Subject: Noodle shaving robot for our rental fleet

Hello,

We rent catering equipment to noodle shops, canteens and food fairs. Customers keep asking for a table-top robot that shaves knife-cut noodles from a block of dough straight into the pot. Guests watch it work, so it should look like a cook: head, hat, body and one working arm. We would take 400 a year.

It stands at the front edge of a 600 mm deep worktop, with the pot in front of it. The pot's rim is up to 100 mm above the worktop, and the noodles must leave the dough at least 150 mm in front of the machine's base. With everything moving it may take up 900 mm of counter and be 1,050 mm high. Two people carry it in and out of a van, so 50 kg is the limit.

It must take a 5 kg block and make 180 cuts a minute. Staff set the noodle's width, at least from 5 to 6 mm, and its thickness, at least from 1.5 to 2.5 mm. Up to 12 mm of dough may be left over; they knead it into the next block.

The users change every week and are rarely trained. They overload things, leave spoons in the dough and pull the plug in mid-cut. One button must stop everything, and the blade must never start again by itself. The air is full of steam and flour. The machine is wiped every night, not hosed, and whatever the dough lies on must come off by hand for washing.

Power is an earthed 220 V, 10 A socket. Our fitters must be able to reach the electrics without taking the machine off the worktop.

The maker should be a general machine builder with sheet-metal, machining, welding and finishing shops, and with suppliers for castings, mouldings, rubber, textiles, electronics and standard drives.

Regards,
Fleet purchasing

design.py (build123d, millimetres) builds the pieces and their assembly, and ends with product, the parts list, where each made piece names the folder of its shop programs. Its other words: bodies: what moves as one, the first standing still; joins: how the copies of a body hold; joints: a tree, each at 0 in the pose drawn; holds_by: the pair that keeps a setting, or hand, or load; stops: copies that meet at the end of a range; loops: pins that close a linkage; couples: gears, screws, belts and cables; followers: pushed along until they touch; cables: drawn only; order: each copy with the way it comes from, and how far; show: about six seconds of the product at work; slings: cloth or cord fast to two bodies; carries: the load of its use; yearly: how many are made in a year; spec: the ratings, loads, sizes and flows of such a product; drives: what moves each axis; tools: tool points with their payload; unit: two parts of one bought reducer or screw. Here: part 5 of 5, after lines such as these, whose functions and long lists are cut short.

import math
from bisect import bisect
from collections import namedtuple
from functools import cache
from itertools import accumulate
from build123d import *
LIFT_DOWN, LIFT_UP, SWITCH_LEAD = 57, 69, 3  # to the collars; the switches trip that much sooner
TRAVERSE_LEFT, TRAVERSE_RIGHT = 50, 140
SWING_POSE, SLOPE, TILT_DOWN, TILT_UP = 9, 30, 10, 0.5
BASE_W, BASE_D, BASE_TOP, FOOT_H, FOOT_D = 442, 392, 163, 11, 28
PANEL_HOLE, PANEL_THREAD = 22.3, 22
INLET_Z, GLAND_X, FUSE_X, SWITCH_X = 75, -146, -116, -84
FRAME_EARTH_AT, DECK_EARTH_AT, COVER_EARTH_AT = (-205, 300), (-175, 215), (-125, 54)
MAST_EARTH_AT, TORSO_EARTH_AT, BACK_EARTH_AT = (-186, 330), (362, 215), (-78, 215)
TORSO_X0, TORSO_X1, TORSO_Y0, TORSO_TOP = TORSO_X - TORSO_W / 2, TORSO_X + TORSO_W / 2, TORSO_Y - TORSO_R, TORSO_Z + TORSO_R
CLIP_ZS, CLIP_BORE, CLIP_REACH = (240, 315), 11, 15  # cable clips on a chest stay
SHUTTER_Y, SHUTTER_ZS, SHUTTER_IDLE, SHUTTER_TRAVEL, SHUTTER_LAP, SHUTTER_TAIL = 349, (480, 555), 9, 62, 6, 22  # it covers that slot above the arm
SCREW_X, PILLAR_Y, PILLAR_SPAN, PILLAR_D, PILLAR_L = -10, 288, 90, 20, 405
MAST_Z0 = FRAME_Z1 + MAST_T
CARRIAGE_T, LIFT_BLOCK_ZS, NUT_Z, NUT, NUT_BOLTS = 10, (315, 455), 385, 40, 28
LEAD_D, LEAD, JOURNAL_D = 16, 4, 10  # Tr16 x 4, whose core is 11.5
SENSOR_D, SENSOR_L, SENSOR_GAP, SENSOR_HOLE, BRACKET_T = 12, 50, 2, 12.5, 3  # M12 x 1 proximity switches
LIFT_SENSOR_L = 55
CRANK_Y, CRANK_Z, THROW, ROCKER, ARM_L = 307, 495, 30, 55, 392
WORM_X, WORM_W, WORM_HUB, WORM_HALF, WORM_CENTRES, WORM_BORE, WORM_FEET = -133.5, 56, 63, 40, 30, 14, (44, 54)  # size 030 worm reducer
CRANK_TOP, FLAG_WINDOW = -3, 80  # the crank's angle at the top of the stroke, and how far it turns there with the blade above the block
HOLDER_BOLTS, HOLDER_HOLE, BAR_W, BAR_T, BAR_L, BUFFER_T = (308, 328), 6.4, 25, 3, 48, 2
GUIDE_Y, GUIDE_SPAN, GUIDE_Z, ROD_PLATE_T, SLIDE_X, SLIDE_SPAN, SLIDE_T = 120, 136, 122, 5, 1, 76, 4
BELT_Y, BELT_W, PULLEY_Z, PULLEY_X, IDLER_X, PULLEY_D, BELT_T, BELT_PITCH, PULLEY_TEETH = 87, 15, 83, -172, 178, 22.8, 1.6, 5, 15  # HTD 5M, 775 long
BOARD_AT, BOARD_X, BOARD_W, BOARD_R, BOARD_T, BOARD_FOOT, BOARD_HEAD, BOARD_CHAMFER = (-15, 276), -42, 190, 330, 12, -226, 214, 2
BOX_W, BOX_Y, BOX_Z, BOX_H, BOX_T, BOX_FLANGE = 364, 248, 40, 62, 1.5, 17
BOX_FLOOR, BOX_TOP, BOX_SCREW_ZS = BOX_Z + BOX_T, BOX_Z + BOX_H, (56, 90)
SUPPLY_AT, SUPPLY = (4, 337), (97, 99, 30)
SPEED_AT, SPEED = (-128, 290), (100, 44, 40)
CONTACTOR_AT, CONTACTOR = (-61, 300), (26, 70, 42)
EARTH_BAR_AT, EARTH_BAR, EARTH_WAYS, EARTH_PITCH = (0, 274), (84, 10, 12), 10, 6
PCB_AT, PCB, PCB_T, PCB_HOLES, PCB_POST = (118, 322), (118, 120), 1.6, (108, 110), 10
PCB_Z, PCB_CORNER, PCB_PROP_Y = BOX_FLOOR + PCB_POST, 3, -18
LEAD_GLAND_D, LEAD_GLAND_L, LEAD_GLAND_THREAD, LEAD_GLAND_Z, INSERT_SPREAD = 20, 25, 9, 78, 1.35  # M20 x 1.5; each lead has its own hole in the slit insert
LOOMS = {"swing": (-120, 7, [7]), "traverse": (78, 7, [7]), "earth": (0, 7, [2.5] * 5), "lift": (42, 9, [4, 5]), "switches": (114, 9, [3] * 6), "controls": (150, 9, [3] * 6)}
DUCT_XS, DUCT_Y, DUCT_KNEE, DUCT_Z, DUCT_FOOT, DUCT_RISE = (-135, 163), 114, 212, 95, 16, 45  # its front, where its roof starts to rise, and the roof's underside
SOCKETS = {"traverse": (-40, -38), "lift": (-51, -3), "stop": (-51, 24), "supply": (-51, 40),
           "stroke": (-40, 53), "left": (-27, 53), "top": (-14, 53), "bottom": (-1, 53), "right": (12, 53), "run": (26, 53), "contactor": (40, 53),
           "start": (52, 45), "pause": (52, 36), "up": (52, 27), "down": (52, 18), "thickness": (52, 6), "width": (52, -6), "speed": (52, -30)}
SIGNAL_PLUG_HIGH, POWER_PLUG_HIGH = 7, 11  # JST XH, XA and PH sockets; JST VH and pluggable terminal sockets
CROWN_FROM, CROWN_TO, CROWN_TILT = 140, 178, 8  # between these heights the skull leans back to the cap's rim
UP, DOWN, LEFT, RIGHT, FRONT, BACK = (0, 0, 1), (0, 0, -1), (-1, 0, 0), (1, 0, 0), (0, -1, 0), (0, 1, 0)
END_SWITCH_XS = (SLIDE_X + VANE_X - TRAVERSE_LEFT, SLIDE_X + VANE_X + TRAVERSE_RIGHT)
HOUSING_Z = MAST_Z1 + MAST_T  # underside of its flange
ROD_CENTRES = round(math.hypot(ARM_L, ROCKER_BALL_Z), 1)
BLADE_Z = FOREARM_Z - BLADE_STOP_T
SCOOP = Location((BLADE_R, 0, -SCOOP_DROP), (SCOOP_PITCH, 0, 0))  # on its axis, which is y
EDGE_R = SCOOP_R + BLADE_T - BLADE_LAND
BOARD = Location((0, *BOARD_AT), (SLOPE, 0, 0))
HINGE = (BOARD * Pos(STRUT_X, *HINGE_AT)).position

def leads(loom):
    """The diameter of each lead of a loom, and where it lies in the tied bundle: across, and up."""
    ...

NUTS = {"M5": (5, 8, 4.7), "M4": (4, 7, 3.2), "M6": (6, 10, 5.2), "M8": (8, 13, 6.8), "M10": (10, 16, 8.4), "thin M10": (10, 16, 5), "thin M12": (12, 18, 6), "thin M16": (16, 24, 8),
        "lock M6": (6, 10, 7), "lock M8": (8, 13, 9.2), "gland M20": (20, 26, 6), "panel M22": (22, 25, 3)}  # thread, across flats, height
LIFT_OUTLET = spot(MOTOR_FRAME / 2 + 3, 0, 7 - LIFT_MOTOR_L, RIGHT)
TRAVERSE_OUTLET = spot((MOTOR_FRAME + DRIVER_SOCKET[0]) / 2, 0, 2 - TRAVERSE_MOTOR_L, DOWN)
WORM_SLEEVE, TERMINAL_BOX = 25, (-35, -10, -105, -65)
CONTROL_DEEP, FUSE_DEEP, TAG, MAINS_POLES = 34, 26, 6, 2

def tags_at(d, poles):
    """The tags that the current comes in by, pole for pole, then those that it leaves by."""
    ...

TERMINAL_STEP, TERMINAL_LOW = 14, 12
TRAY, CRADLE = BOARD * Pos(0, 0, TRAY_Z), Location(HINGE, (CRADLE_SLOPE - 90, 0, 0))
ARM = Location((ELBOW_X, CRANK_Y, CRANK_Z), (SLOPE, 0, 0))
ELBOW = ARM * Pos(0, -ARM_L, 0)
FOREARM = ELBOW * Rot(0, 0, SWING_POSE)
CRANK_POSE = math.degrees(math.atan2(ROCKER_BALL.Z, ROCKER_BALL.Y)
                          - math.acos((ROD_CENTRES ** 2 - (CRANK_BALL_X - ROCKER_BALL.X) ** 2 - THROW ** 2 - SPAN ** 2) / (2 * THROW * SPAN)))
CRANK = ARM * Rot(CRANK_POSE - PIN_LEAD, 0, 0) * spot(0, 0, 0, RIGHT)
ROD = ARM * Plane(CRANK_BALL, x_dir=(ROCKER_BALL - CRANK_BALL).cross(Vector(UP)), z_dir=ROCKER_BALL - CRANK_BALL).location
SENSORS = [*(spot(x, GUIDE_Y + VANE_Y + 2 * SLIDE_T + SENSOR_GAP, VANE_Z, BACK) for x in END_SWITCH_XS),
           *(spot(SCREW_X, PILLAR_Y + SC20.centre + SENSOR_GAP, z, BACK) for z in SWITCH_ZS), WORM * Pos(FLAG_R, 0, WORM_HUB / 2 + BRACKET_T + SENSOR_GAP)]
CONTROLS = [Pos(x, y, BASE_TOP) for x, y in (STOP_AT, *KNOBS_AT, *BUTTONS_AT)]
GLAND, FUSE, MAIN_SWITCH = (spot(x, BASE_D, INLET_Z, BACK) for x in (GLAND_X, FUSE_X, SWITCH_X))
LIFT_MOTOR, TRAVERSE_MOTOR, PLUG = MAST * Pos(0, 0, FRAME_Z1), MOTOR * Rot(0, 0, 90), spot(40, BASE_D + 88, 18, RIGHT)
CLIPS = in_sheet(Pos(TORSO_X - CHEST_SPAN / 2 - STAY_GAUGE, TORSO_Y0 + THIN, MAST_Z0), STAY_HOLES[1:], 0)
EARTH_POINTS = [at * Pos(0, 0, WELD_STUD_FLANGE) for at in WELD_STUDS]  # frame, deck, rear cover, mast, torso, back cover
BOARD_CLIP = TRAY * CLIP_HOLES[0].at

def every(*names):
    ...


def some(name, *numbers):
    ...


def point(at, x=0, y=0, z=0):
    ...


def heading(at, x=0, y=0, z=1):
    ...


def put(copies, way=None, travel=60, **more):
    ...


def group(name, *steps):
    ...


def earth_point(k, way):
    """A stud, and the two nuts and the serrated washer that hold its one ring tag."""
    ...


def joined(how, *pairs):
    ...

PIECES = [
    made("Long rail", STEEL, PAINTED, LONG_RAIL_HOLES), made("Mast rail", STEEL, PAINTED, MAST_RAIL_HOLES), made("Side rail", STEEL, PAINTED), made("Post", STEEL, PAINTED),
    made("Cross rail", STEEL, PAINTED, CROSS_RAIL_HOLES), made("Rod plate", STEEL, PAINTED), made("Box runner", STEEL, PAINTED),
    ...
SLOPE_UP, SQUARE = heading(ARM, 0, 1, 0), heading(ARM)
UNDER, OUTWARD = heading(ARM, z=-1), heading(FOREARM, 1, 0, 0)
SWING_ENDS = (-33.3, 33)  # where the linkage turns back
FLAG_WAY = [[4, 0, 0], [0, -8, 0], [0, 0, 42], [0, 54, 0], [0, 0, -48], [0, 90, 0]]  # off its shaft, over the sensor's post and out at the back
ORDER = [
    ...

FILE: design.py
    group("arm", put("Arm beam"), put("Shoulder tube", RIGHT, 130), put("Elbow housing", SQUARE, 90), put("Arm post", LEFT, 120),
          put(["Arm bearing-1", "Arm bearing ring-1"], LEFT, 30), put(["Arm bearing-2", "Arm bearing ring-2"], SQUARE, 80), put("Lip seal", UNDER, 20), put("Elbow shaft", UNDER, 100),
          put("Elbow spacer, Outer spacer", SQUARE, 80), put(["Arm bearing-3", "Arm bearing ring-3"], SQUARE, 40), put("Elbow circlip", SQUARE, 30),
          put("Rocker spacer", SQUARE, 30), put(["Hub key-2"], OUTWARD, 20), put("Rocker", SQUARE, 30), put(["End washer-2"], SQUARE, 20), put(["End screw-2"], SQUARE, 30),
          put("Crank shaft", RIGHT, 140), put(["Hub key-1", "Drive key-1"], heading(CRANK, 1, 0, 0), 20), put("Crank disc", LEFT, 30), put(["End washer-1"], LEFT, 20), put(["End screw-1"], LEFT, 30),
          group("rod", put("Pull rod"), put("Rod sheath", heading(ROD), 350), put(["Rod nut-1"], heading(ROD, z=-1), 40), put(["Rod nut-2"], heading(ROD), 40),
                put(["Rod end-1", "Rod end ball-1"], heading(ROD, z=-1), 40), put(["Rod end-2", "Rod end ball-2"], heading(ROD), 40)),
          put(["Pin spacer-1"], LEFT, 20), put(["Pin spacer-2"], UNDER, 20), put("@rod", LEFT), put(["Pin screw-1"], LEFT), put(["Pin screw-2"], UNDER),
          put("Forearm", SQUARE), put("Forearm screw", SQUARE),
          group("arm housing", put("Arm wrap"), put("Arm inner side", RIGHT)), put("@arm housing", path=[[130, 0, 0], [v * 520 for v in SLOPE_UP]]), put(some("Arm screw", 1, 2), RIGHT, 20),
          put("Arm cover", LEFT), put(some("Arm screw", 3, 4), LEFT, 20)),
    put("@arm", LEFT, 160), put("Clamp dowel", BACK, 80), put("Stroke flag", path=FLAG_WAY),
    put("Flag washer", path=FLAG_WAY), put("Lock washer", RIGHT, 200), put("Flag screw", RIGHT, 200),
    put("Pinch screw", BACK, 110),  # the clamp is drawn shut once the flag screw has drawn the arm to its place
    group("back", put("Back cover"), *earth_point(6, FRONT)), put("@back", BACK), put("Back cover screw", BACK, 20), put("Left cover post", RIGHT, 20),
    group("left cover", put("Left cover face"), put("Left cover rim", LEFT)), put("@left cover", RIGHT), put("Left cover screw", RIGHT, 20),
    group("hand", put("Hand"), put("Hand nut", UNDER, 40)), put("@hand", SQUARE), put("Hand screw", UNDER, 40),
    put("Cuff", OUTWARD, 200), group("sleeve", put("Sleeve"), put("Sleeve hem", SLOPE_UP, 20)), put("@sleeve", along="Arm wrap-1"),
    group("buffer", put("Blade buffer"), put("Blade washer", UNDER, 10)), put("@buffer", UNDER, 30), put("Blade", OUTWARD), put("Blade bar", heading(FOREARM, 0, -1, 0)),
    put("Blade bolt", path=[[v * 40 for v in UNDER], [0, -200, 0]]), put("Blade nut", SQUARE, 20),
    group("cradle arm", put("Cradle arm"), put(["Tube cap-3"], heading(CRADLE, z=-1), 20), put(["Tube cap-4"], heading(CRADLE), 20), put(["Fork plate-2"], RIGHT)),
    put("@cradle arm", RIGHT, 200), put(["Fork plate-1"], LEFT), put("Fork bolt", LEFT), put("Fork nut", RIGHT, 30),
    group("cradle", put("Tray"), put("Tray rib", UNDER), put("Cheek", UNDER), put("Tray nut", heading(BOARD_CLIP), 20)), put("@cradle", path=[[0, 0, 40], [320, 0, 0]]),
    put("Hinge bush", RIGHT, 30), put("Free bush", LEFT, 30), put("Tilt bolt", LEFT), put("Tilt washer", RIGHT, 30), put("Hinge nut, Wing nut", RIGHT, 30),
    put("Dough board", path=[[v * 18 for v in SQUARE], [320, 0, 0]]), put("Wing screw", heading(BOARD_CLIP), 20),
    group("head", put("Head"), put("Neck band", DOWN), put("Cap", heading(Rot(-CROWN_TILT, 0, 0)), 120)), put("@head", UP), put("Mains plug", UP),
]


def route(body, d, *corners):
    """Points and directions along a cable's corners, each rounded to 3.5 diameters."""
    corners = [Vector(c) for c in corners]
    ways = [(b - a).normalized() for a, b in zip(corners, corners[1:])]
    points = [(corners[0], ways[0])]
    for corner, before, after in zip(corners[1:], ways, ways[1:]):
        back = max(3.5 * d * math.tan(math.radians(before.get_angle(after)) / 2), 2)
        points += [(corner - before * back, before), (corner + after * back, after)]
    points.append((corners[-1], ways[-1]))
    return [[body, [round(v, 1) for v in at], [round(v, 3) for v in way]] for k, (at, way) in enumerate(points) if k == 0 or (at - points[k - 1][0]).length > 1]


def cable(d, colour, *corners, on_arm=()):
    return {"d": d, "finish": f"{colour} plastic", "through": route("frame", d, *corners) + (route("arm", d, *on_arm) if on_arm else [])}


OVER_BOX, UNDER_RAIL, DRIP_Z, DRIP_YS, BIGHT_Y = BOX_TOP + 7, 118, 20, (208, 178), 124


def rising(x, y, z, level):
    """From a terminal up to the level at which its cable runs."""
    return (x, y, z), (x, y, level)


def socket(name, level=LEAD_GLAND_Z):
    high = POWER_PLUG_HIGH if name in ("supply", "stop", "traverse") else SIGNAL_PLUG_HIGH
    return rising(PCB_AT[0] + SOCKETS[name][0], PCB_AT[1] + SOCKETS[name][1], PCB_Z + PCB_T + high, level)


def terminal(unit, offset, level):
    (x, y), (_, length, high), way = {"supply": (SUPPLY_AT, SUPPLY, -1), "speed": (SPEED_AT, SPEED, -1), "mains": (CONTACTOR_AT, CONTACTOR, 1), "load": (CONTACTOR_AT, CONTACTOR, -1)}[unit]
    return rising(x + offset, y + way * (length - TERMINAL_STEP) / 2, BOX_FLOOR + high - TERMINAL_LOW, level)


def earth_way(k, level=LEAD_GLAND_Z):
    return rising(EARTH_BAR_AT[0] + (k - (EARTH_WAYS - 1) / 2) * EARTH_PITCH, EARTH_BAR_AT[1], BOX_FLOOR + EARTH_BAR[2] - 4, level)


def over_lid(loom, k=0, level=OVER_BOX):
    """Corners of a loom's k-th lead: out through its gland, down so that water drips off, round the bight that is the slack for drawing the box out,
    back through its tie under the duct's roof, and up to a level over the lid."""
    (x, bundle, ds), (_, off) = LOOMS[loom], leads(loom)[k]
    tied, knee = DUCT_Z - bundle / 2, DUCT_KNEE + max(ds)
    spine = [Vector(x, y, z) for y, z in ((BOX_Y + 14, LEAD_GLAND_Z), (DRIP_YS[0], LEAD_GLAND_Z), (DRIP_YS[1], DRIP_Z), (BIGHT_Y, DRIP_Z), (BIGHT_Y, tied), (knee, tied), (knee + level - tied, level))]
    ups = [Vector(RIGHT).cross(a - b).normalized() for a, b in zip(spine, spine[1:])]
    mitres = [(a + b) / (1 + a.dot(b)) for a, b in zip(ups[:1] + ups, ups + ups[-1:])]
    return [at + (Vector(RIGHT) * off.X + up * off.Y) * (INSERT_SPREAD if at.Z == LEAD_GLAND_Z else 1) for at, up in zip(spine, mitres)]


def control_cable(name, at, loom, k):
    x, y, z = at.position
    return cable(leads(loom)[k][0], "grey", *socket(name), *over_lid(loom, k), (x, y, OVER_BOX), (x, y, z - CONTROL_DEEP - TAG))


def tail(at, *lengths):
    return [(at * Pos(0, 0, z)).position for z in lengths]


def earth_tag(k, x, y, z):
    """Where a ring tag leaves the two nuts of an earth point in that direction, and a corner further on."""
    at = (EARTH_POINTS[k] * Pos(0, 0, NUTS["M5"][2])).position
    return at + Vector(x, y, z).normalized() * 4, at + (x, y, z)


def lift_switch_cable(name, at, k, lane, side):
    x, level = SCREW_X + side, OVER_BOX + 3 + side / 1.5
    return cable(3, "grey", *socket(name), *over_lid("switches", k), (lane, 358.5, level), (x, 358.5, level), (x, 358.5, 190), (x, 376 + side, 230),
                 (SCREW_X, 381 + side / 2, at.position.Z), *tail(at, LIFT_SENSOR_L))


def under_rail(k, y, x):
    """Corners of a switch's lead that crosses to the left under the cross rail."""
    corners = over_lid("switches", k)
    return *corners, (corners[-1].X, y, UNDER_RAIL), (x, y, UNDER_RAIL)


def travel_switch_cable(name, at, corners):
    bend, end = tail(at, SENSOR_L + 15, SENSOR_L)
    return cable(3, "grey", *socket(name), *corners, (bend.X, bend.Y, OVER_BOX), bend, end)


LOOP_Z, RISER = 290, (CLIPS[0] * Pos(CLIP_REACH, 0, CLIP_BORE / 2 + 1)).position
FUSE_TAGS = [(FUSE * Pos(x, y, -FUSE_DEEP - TAG)).position for x, y in tags_at(SENSOR_D, 1)]
LIVE_IN, NEUTRAL_IN, LIVE_OUT, NEUTRAL_OUT = ((MAIN_SWITCH * Pos(x, y, -CONTROL_DEEP - TAG)).position for x, y in tags_at(PANEL_THREAD, MAINS_POLES))
SWITCHED = (LIVE_OUT + NEUTRAL_OUT) / 2  # where the two-core lead parts, one core to each tag
CORD_END = Vector(GLAND_X, BASE_D - 16, INLET_Z)
SWING_INLET = Vector(WORM_X + 8, CRANK_Y + TERMINAL_BOX[0] + 9, CRANK_Z + TERMINAL_BOX[2])

# Only leads of one pin-out share a kind of plug. At 24 V: switches JST XH 3, lift motor XH 4, start XH 2, pause XA 2, contactor XA 3, stop VH 3.
# At 5 V: up and down PH 2, knobs PH 3, the speed controller's set value PH 4.
# Rails:
#   220 V AC, 2 A at most: plug, gland, T4 A fuse in the live core, two-pole main switch (cables 1 to 4); then the power supply, and through the contactor the speed controller (5 to 7).
#   0 to 220 V DC, 1.5 A, limited to 2.7 A: speed controller. Its motor cable has a gland of its own; nothing else outside the box, and nothing on the board, is above 24 V.
#   24 V DC, 3.2 A: power supply, J1 (8), and a 3 A fuse on the control board. The latching stop button, J4 (9, three cores), cuts it from both stepper drivers with one contact
#       and from the contactor's coil with the other, so that the drivers' capacitors cannot hold the contactor in.
#   5 V DC, 0.05 A: regulator on the control board, for the ATmega328P and the optocouplers that it drives. Its firmware is left out
#   Earth: a bar with one wire in each terminal: cord, speed controller, swing motor, rear cover, power supply, frame, deck, mast, torso, back cover (27 to 36).
# Loads and inputs:
#   Contactor, J5 (10): its coil lies in series with the stop button, the pause button (opens) and the start button (closes), which its own auxiliary contact bridges.
#       After a stop, a pause or a power cut the blade's drive is dead until start is pressed. The controller reads this loop and can break it by Q1, but cannot close it.
#   Swing motor, 250 W: speed controller, 3 x 0.75 mm2 with a rolling loop to the carriage (11). Set value: 5 V PWM from J6 to its isolated input (12).
#   Traverse stepper, closed loop, with its driver on its own housing outside the box: J2 (13) gives it 24 V, 1.3 A at most, step and direction, and reads its alarm,
#       on which Q1 drops the contactor. It moves the board by a noodle's width, 4 to 7, while the stroke sensor sees the flag: 67 ms at 200 strokes a minute.
#       With 5 kg of dough 10.4 kg take 6.3 m/s2 to 210 mm/s, which is 71 N with the drag, of 135 at that speed. The board stands for the cut and for the return.
#   Lift stepper: TMC2226 U3, J3 (14); 50 steps are 1 mm, and a layer is 1 to 3. Its direction pin also sets its current: 1.3 A up, 0.35 A down, so that
#       the blade bears down with 110 N and the arm's weight at most. Its screw locks itself, so it has no brake. U3 loses 1.7 W for the 10 s of a return, and 0.1 W otherwise.
#   Stroke sensor and travel switches left, top, bottom and right: J7 to J11 (15 to 19).
#   Start, pause, up and down buttons: J12 to J15 (20 to 23). Thickness, width and speed knobs, at 5 V: J16 to J18 (24 to 26).
CABLES = [
    cable(8, "black", CORD_END, CORD_END + (0, 80, 0), (GLAND_X + 30, PLUG.position.Y, 4), (-40, PLUG.position.Y, 4), *tail(PLUG, -40, 0)),  # cord
    cable(2.5, "brown", CORD_END, CORD_END - (0, 28, 0), FUSE_TAGS[0] - (0, 12, 0), FUSE_TAGS[0]),  # live
    cable(2.5, "brown", FUSE_TAGS[1], FUSE_TAGS[1] - (0, 18, 0), LIVE_IN - (0, 10, 0), LIVE_IN),
    cable(2.5, "blue", CORD_END, CORD_END - (0, 40, 6), NEUTRAL_IN - (0, 16, 0), NEUTRAL_IN),  # neutral
    cable(4, "black", SWITCHED, SWITCHED + (0, -6, 17), *terminal("mains", -6, 92)[::-1]),  # switched mains, two cores each
    cable(4, "black", *terminal("mains", 6, 88), *terminal("supply", -28.5, 88)[::-1]),
    cable(4, "black", *terminal("load", -6, 88), *terminal("speed", 24, 88)[::-1]),
    cable(5, "red", *terminal("supply", 19, 84), *socket("supply", 84)[::-1]),  # 24 V
    control_cable("stop", CONTROLS[0], "lift", 0),
    cable(3, "grey", *socket("contactor", 93), *terminal("load", 7, 93)[::-1]),
    cable(7, "black", (LOOMS["swing"][0], SPEED_AT[1] - SPEED[1] / 2 + TERMINAL_STEP, LEAD_GLAND_Z), *over_lid("swing")[1:], (RISER.X, 280, OVER_BOX), (RISER.X, 272, 190),
          (RISER.X, RISER.Y - 1.7, 222), (RISER.X, RISER.Y - 1.7, 356), (-192, 299, 356), (-192, 299, LOOP_Z), on_arm=[(SWING_INLET.X, SWING_INLET.Y, LOOP_Z), SWING_INLET]),
    cable(3, "grey", *socket("run", 97), *terminal("speed", -40, 97)[::-1]),
    cable(7, "black", socket("traverse")[0], (LOOMS["traverse"][0], BOX_Y + 18, LEAD_GLAND_Z), *over_lid("traverse", level=UNDER_RAIL + 2)[1:], *tail(TRAVERSE_MOTOR * TRAVERSE_OUTLET, 26, 0)),
    cable(5, "black", *socket("lift", LEAD_GLAND_Z + 8), *over_lid("lift", 1), *tail(LIFT_MOTOR * LIFT_OUTLET, 22, 0)),
    cable(3, "grey", *socket("stroke"), *under_rail(3, 253.5, -100), (-158, 284, UNDER_RAIL), (-158, 274, 190),
          (RISER.X, RISER.Y + 3.6, 226), (RISER.X, RISER.Y + 3.6, 342), (-184, 287, 342), (-184, 287, LOOP_Z),
          on_arm=[(-106, 276, LOOP_Z), (-106, 276, NUT_Z), (-70, 320, NUT_Z), (SENSORS[4].position.X + SENSOR_L + 13, SENSORS[4].position.Y, NUT_Z), *tail(SENSORS[4], SENSOR_L + 13, SENSOR_L)]),
    travel_switch_cable("left", SENSORS[0], under_rail(4, 256.5, END_SWITCH_XS[0])),
    lift_switch_cable("top", SENSORS[3], 2, 70, -6),
    lift_switch_cable("bottom", SENSORS[2], 1, 76, 0),
    travel_switch_cable("right", SENSORS[1], over_lid("switches", 0)),
    control_cable("start", CONTROLS[4], "controls", 2), control_cable("pause", CONTROLS[5], "controls", 1),
    control_cable("up", CONTROLS[6], "controls", 3), control_cable("down", CONTROLS[7], "controls", 5),
    control_cable("thickness", CONTROLS[2], "switches", 5), control_cable("width", CONTROLS[3], "controls", 4), control_cable("speed", CONTROLS[1], "controls", 0),
    cable(2.5, "green", *earth_way(0, 66), (-44, 262, 66), (-76, 258, 50), (-76, 325, 50), CORD_END - (8, 46, 12), CORD_END),  # earth
    cable(2.5, "green", *earth_way(1, 95), *terminal("speed", 40, 95)[::-1]),
    cable(2.5, "green", *earth_way(2, 62), (-30, 254, 62), (LOOMS["swing"][0] + 14, 254, 62), (LOOMS["swing"][0] + 3, 268, LEAD_GLAND_Z - 7)),  # the third core of the swing motor's cable
    cable(2.5, "green", *earth_way(8, 76), (0, 366, 76), (-62, 366, 76), (-62, 366, COVER_EARTH_AT[1]), *earth_tag(2, 24, 0, 0)[::-1]),
    cable(2.5, "green", *earth_way(9, 82), *terminal("supply", -9.5, 82)[::-1]),
    cable(2.5, "green", *earth_way(3), *over_lid("earth", 3, 114), (FRAME_EARTH_AT[0], 236, 114), *earth_tag(0, 0, -64, 0)[::-1]),
    cable(2.5, "green", *earth_way(5), *over_lid("earth", 4, 116), (-150, 239, 116), *earth_tag(1, 25, 0, 0)[::-1]),
    cable(2.5, "green", *earth_way(4), *over_lid("earth", 2), (-104, 245, OVER_BOX), (MAST_EARTH_AT[0] + 21, MAST_EARTH_AT[1], OVER_BOX), *earth_tag(3, 21, 0, 0)[::-1]),
    cable(2.5, "green", *earth_way(6), *over_lid("earth", 1), (-96, 248, OVER_BOX), *((-166, TORSO_EARTH_AT[0], z) for z in (OVER_BOX, MAST_Z0 + 6)), *earth_tag(4, 0, 0, -38)[::-1]),
    cable(2.5, "green", *earth_way(7), *over_lid("earth", 0), (-88, 251, OVER_BOX), *((-84, TORSO_EARTH_AT[0], z) for z in (OVER_BOX, MAST_Z0 + 8)), *earth_tag(5, 0, 0, -24)[::-1]),
]


def shaving(done, places, stroke=0.4, clear=FLAG_WINDOW):
    """A stroke at each place: the board steps there while the crank turns that far over the top, and stands for the cut and the return."""
    steps = []
    for k, place in enumerate(places, done):
        top = CRANK_TOP - round(CRANK_POSE) - 360 * k
        steps += [{"move": {"crank": top - clear / 2, "traverse": place}, "seconds": round(stroke * clear / 360, 2), "steady": True},
                  {"move": {"crank": top + clear / 2 - 360}, "seconds": round(stroke * (1 - clear / 360), 2), "steady": True}]
    return steps


product = {
    "name": "Noodle shaving robot",
    "yearly": 400,
    "pieces": {name: told for piece in PIECES for name, told in piece.items()},
    "bodies": {
        "frame": every("Long rail"),
        "arm": [*every("Lift carriage", "Lift bushing", "Carriage screw", "Lead nut", "Shoulder clamp", "Slot strip", "Clamp screw", "Pinch screw", "Clamp dowel", "Swing motor",
                       "Worm screw", "Worm nut", "Stroke post", "Stroke plate", "Stroke plate screw", "Stroke sensor", "Arm beam", "Shoulder tube", "Elbow housing", "Arm bearing", "Elbow circlip", "Lip seal",
                       "Outer spacer", "Arm wrap", "Arm inner side", "Arm cover", "Arm post", "Arm screw", "Sleeve", "Sleeve hem"), *some("Switch nut", 9, 10)],
        "shutter": every("Slot shutter"),
        "lead screw": every("Lead screw", "Lower coupling hub", "Coupling disc", "Upper coupling hub", "Coupling screw", "Lift motor shaft", "Screw bearing ring", "Screw spacer", "Screw nut"),
        "crank": [*every("Swing motor sleeve", "Crank shaft", "Drive key", "Crank disc", "Stroke flag", "Flag washer", "Lock washer", "Flag screw"),
                  *(f"{name}-1" for name in ("Arm bearing ring", "Hub key", "End washer", "End screw", "Pin spacer", "Rod end ball", "Pin screw"))],
        "pull rod": every("Pull rod", "Rod sheath", "Rod nut", "Rod end"),
        "forearm": [*every("Elbow shaft", "Elbow spacer", "Rocker spacer", "Rocker", "Forearm", "Forearm screw", "Blade buffer", "Blade washer", "Blade", "Blade bar", "Blade bolt", "Blade nut",
                           "Hand", "Hand nut", "Hand screw", "Cuff"),
                    *some("Arm bearing ring", 2, 3), *(f"{name}-2" for name in ("Hub key", "End washer", "End screw", "Pin spacer", "Rod end ball", "Pin screw"))],
        "slide": every("Slide plate", "Traverse bushing", "Slide screw", "Front strut", "Rear strut", "Belt post", "Belt clamp", "Belt screw", "Slot cover",
                       "Cradle arm", "Tube cap", "Fork plate", "Fork bolt", "Fork nut", "Hinge bush", "Free bush", "Tilt bolt", "Tilt washer", "Hinge nut", "Wing nut"),
        "board": every("Tray", "Tray rib", "Cheek", "Tray nut", "Dough board", "Wing screw"),
        "pulley": every("Pulley", "Pulley screw", "Traverse motor shaft"),
        "idler": every("Idler"),
    },
    "joins": [
        # The frame's welds are dressed flush outside, where the shell lies on them.
        *joined("weld", *((rail, some("Side rail", 1, 2)) for rail in some("Long rail", 1, 2)), *((rail, some("Side rail", 3, 4)) for rail in ("Long rail-3", "Mast rail-1", "Cross rail-1")),
                *((f"Side rail-{k}", [*some("Post", 1, 2), "Rod plate-1"]) for k in (1, 3)), *((f"Side rail-{k}", [*some("Post", 3, 4), "Rod plate-2"]) for k in (2, 4)),
                ("Side rail-1", [*some("Foot nut", 1, 2), "Weld stud-1"]), ("Side rail-2", some("Foot nut", 3, 4)), ("Long rail-2", every("Box runner")),
                ("Cross rail-1", some("Mast nut", 1, 3)), ("Mast rail-1", some("Mast nut", 2, 4)), ("Motor bracket-1", some("Bracket nut", 1, 2)), ("Idler bracket-1", some("Bracket nut", 3, 4)),
                ("Mast foot-1", every("Upright", "Chest stay")), *((f"Upright-{k}", [*every("Head rail", "Switch plate"), f"Back post-{k}"]) for k in (1, 2)),
                ("Arm beam-1", every("Shoulder tube", "Elbow housing", "Arm post")),  # so far MIG, then TIG; the studs by capacitor discharge
                ("Base shell-1", every("Deck", "Rear corner")), ("Slide plate-1", every("Front strut", "Rear strut")), ("Cradle arm-1", ["Fork plate-2", *some("Tube cap", 3, 4)]),
                ("Front strut-1", ["Tube cap-1"]), ("Rear strut-1", ["Tube cap-2"]),
                ("Tray-1", every("Cheek", "Tray rib", "Tray nut")), *((cheek, every("Tray rib")) for cheek in every("Cheek")),
                ("Deck-1", ["Deck curb-1", "Weld stud-2"]), ("Rear cover-1", ["Weld stud-3"]), ("Mast foot-1", ["Weld stud-4"]),
                ("Arm side of torso-1", ["Weld stud-5"]), ("Back cover-1", ["Weld stud-6"]), ("Neck dish-1", every("Neck rest")),
                ("Torso front-1", every("Arm side of torso", "Free side of torso")), ("Arm wrap-1", ["Arm inner side-1"]), ("Left cover face-1", ["Left cover rim-1"])),
        *joined("press", ("Control box-1", every("Box nut", "Drawer stop nut")), ("Cable duct-1", every("Duct nut")),
                ("Arm side of torso-1", some("Torso nut", 1, 2, 3) + every("Shutter nut")), ("Free side of torso-1", some("Torso nut", 4, 5, 6, 7, 8)),
                ("Shoulder tube-1", ["Arm bearing-1"]), ("Elbow housing-1", ["Arm bearing-2", "Lip seal-1"]), ("Screw housing-1", every("Screw bearing")),
                ("Crank shaft-1", ["Hub key-1", "Drive key-1"]), ("Elbow shaft-1", ["Hub key-2"]), ("Shoulder clamp-1", ["Clamp dowel-1"]),
                ("Head-1", every("Neck liner", "Neck band", "Cap")), ("Hand-1", ["Cuff-1"]), ("Arm wrap-1", ["Sleeve hem-1"])),  # the cap's band and the knitted bands are stretched on
        *joined("snap", ("Screw housing-1", ["Screw circlip-1"]), ("Elbow housing-1", ["Elbow circlip-1"])),
        *joined("tie", ("Cable duct-1", every("Cable tie", "Loom tie"))),
        *joined("crimp", ("Hand-1", every("Hand nut"))),
        *joined("clamp", ("Shoulder clamp-1", ["Shoulder tube-1"])),
        *joined("glue", ("Torso front-1", every("Edge band")), ("Neck collar-1", ["Neck liner-1"]), ("Box lid-1", ["Lid seal-1"]), ("Long rail-1", ["Shell pad-1"]),
                ("Slot cover-1", every("Front strut", "Rear strut"))),  # the slot cover with silicone sealant
        *joined("sew", ("Sleeve-1", ["Cuff-1", "Sleeve hem-1"])),
    ],
    "joints": [
        {"name": "lift", "type": "slide", "on": "frame", "moves": "arm", "at": [SCREW_X, PILLAR_Y, NUT_Z], "axis": list(UP), "range": [-LIFT_DOWN, LIFT_UP]},
        {"name": "lead screw", "type": "hinge", "on": "frame", "moves": "lead screw", "at": [SCREW_X, PILLAR_Y, HOUSING_Z], "axis": list(UP)},
        {"name": "crank", "type": "hinge", "on": "arm", "moves": "crank", "at": point(ARM), "axis": list(RIGHT)},
        {"name": "swing", "type": "hinge", "on": "arm", "moves": "forearm", "at": point(ELBOW), "axis": SQUARE, "range": [end - SWING_POSE for end in SWING_ENDS]},
        {"name": "rod", "type": "ball", "on": "forearm", "moves": "pull rod", "at": point(ROD, z=ROD_CENTRES), "axis": heading(ROD)},
        {"name": "traverse", "type": "slide", "on": "frame", "moves": "slide", "at": [SLIDE_X, GUIDE_Y, GUIDE_Z], "axis": list(RIGHT), "range": [-TRAVERSE_LEFT, TRAVERSE_RIGHT]},
        {"name": "pulley", "type": "hinge", "on": "frame", "moves": "pulley", "at": [PULLEY_X, BELT_Y, PULLEY_Z], "axis": list(BACK)},
        {"name": "idler", "type": "hinge", "on": "frame", "moves": "idler", "at": [IDLER_X, BELT_Y, PULLEY_Z], "axis": list(BACK)},
        {"name": "shutter", "type": "slide", "on": "frame", "moves": "shutter", "at": [TORSO_X0, SHUTTER_Y, SHUTTER_ZS[0]], "axis": list(UP), "range": [0, SHUTTER_TRAVEL]},
        # The slot trims the board parallel to the swing, or lets its head down for a block that is thicker there. At no setting does the blade reach it.
        {"name": "tilt", "type": "hinge", "on": "slide", "moves": "board", "at": point(Pos(HINGE)), "axis": list(RIGHT), "range": [-TILT_DOWN, TILT_UP],
         "holds_by": ["Cheek-2", "Rear strut-1"]},
    ],
    "loops": [{"between": ["pull rod", "crank"], "type": "ball", "at": point(ROD), "axis": list(RIGHT)}],
    "couples": [{"follows": "lead screw", "drive": "lift", "ratio": -360 / LEAD, "between": ["Lead screw-1", "Lead nut-1"], "unit": True},
                {"follows": "pulley", "drive": "traverse", "ratio": 360 / (BELT_PITCH * PULLEY_TEETH), "between": ["Pulley-1", "Belt clamp-1"], "belt": "Belt-1"},
                {"follows": "idler", "drive": "pulley", "between": ["Idler-1", "Pulley-1"], "belt": "Belt-1"}],
    "stops": [{"joint": "lift", "at": -LIFT_DOWN, "between": ["Lift bushing-1", "Lift collar-1"]}, {"joint": "lift", "at": LIFT_UP, "between": ["Lift bushing-2", "Lift collar-2"]},
              {"joint": "traverse", "at": -TRAVERSE_LEFT, "between": ["Traverse bushing-1", "Traverse collar-1"]},
              {"joint": "traverse", "at": TRAVERSE_RIGHT, "between": ["Traverse bushing-3", "Traverse collar-2"]},
              *({"joint": "tilt", "at": at, "between": ["Cheek-1", "Tilt bolt-2"]} for at in (-TILT_DOWN, TILT_UP)),
              *({"joint": "shutter", "at": at, "between": ["Slot shutter-1", "Shutter screw-1"]} for at in (0, SHUTTER_TRAVEL))],
    "followers": [{"joint": "shutter", "between": ["Slot shutter-1", "Shoulder tube-1"], "toward": -1}],
    "slings": [["Sleeve-1", "arm", "forearm"]],
    "drives": [{"joint": "lift", "by": ["Lift motor-1", "Lift motor shaft-1"], "rated": 340, "peak": 400, "speed": 12},  # upward: 0.77 N m at 1.3 A, and a third of it does work
               {"joint": "crank", "by": ["Swing motor-1", "Swing motor sleeve-1"], "rated": 10, "peak": 18, "speed": 1200},
               {"joint": "traverse", "by": ["Traverse motor-1", "Traverse motor shaft-1"], "rated": 135, "peak": 180, "speed": 220}],  # 1.6 N m running at 176 rpm, 2.2 standing
    "tools": [{"on": "Blade-1", "at": point(FOREARM * Pos(0, 0, BLADE_Z) * SCOOP, 0, -BAR_W / 2, -EDGE_R), "payload_kg": 1},
              {"on": "Dough board-1", "at": point(BOARD, BOARD_X + BOARD_W / 2), "payload_kg": 5}],
    "cables": CABLES,
    "order": ORDER,
    "show": [{"move": {"lift": 50, "traverse": 130}, "seconds": 1}, {"move": {"lift": -25, "traverse": 20}, "seconds": 1},
             *shaving(0, range(20, 55, 7)), {"move": {"lift": -27}, "seconds": 0.2}, *shaving(5, range(48, 13, -7)),
             {"move": {"crank": -11 * 360, "lift": 0, "traverse": 0}, "seconds": 0.6}],
    "carries": [{"on": ["Dough board-1"], "newtons": 50}],
    "spec": {"grams": 40000, "volts": 220, "watts": 370},
}
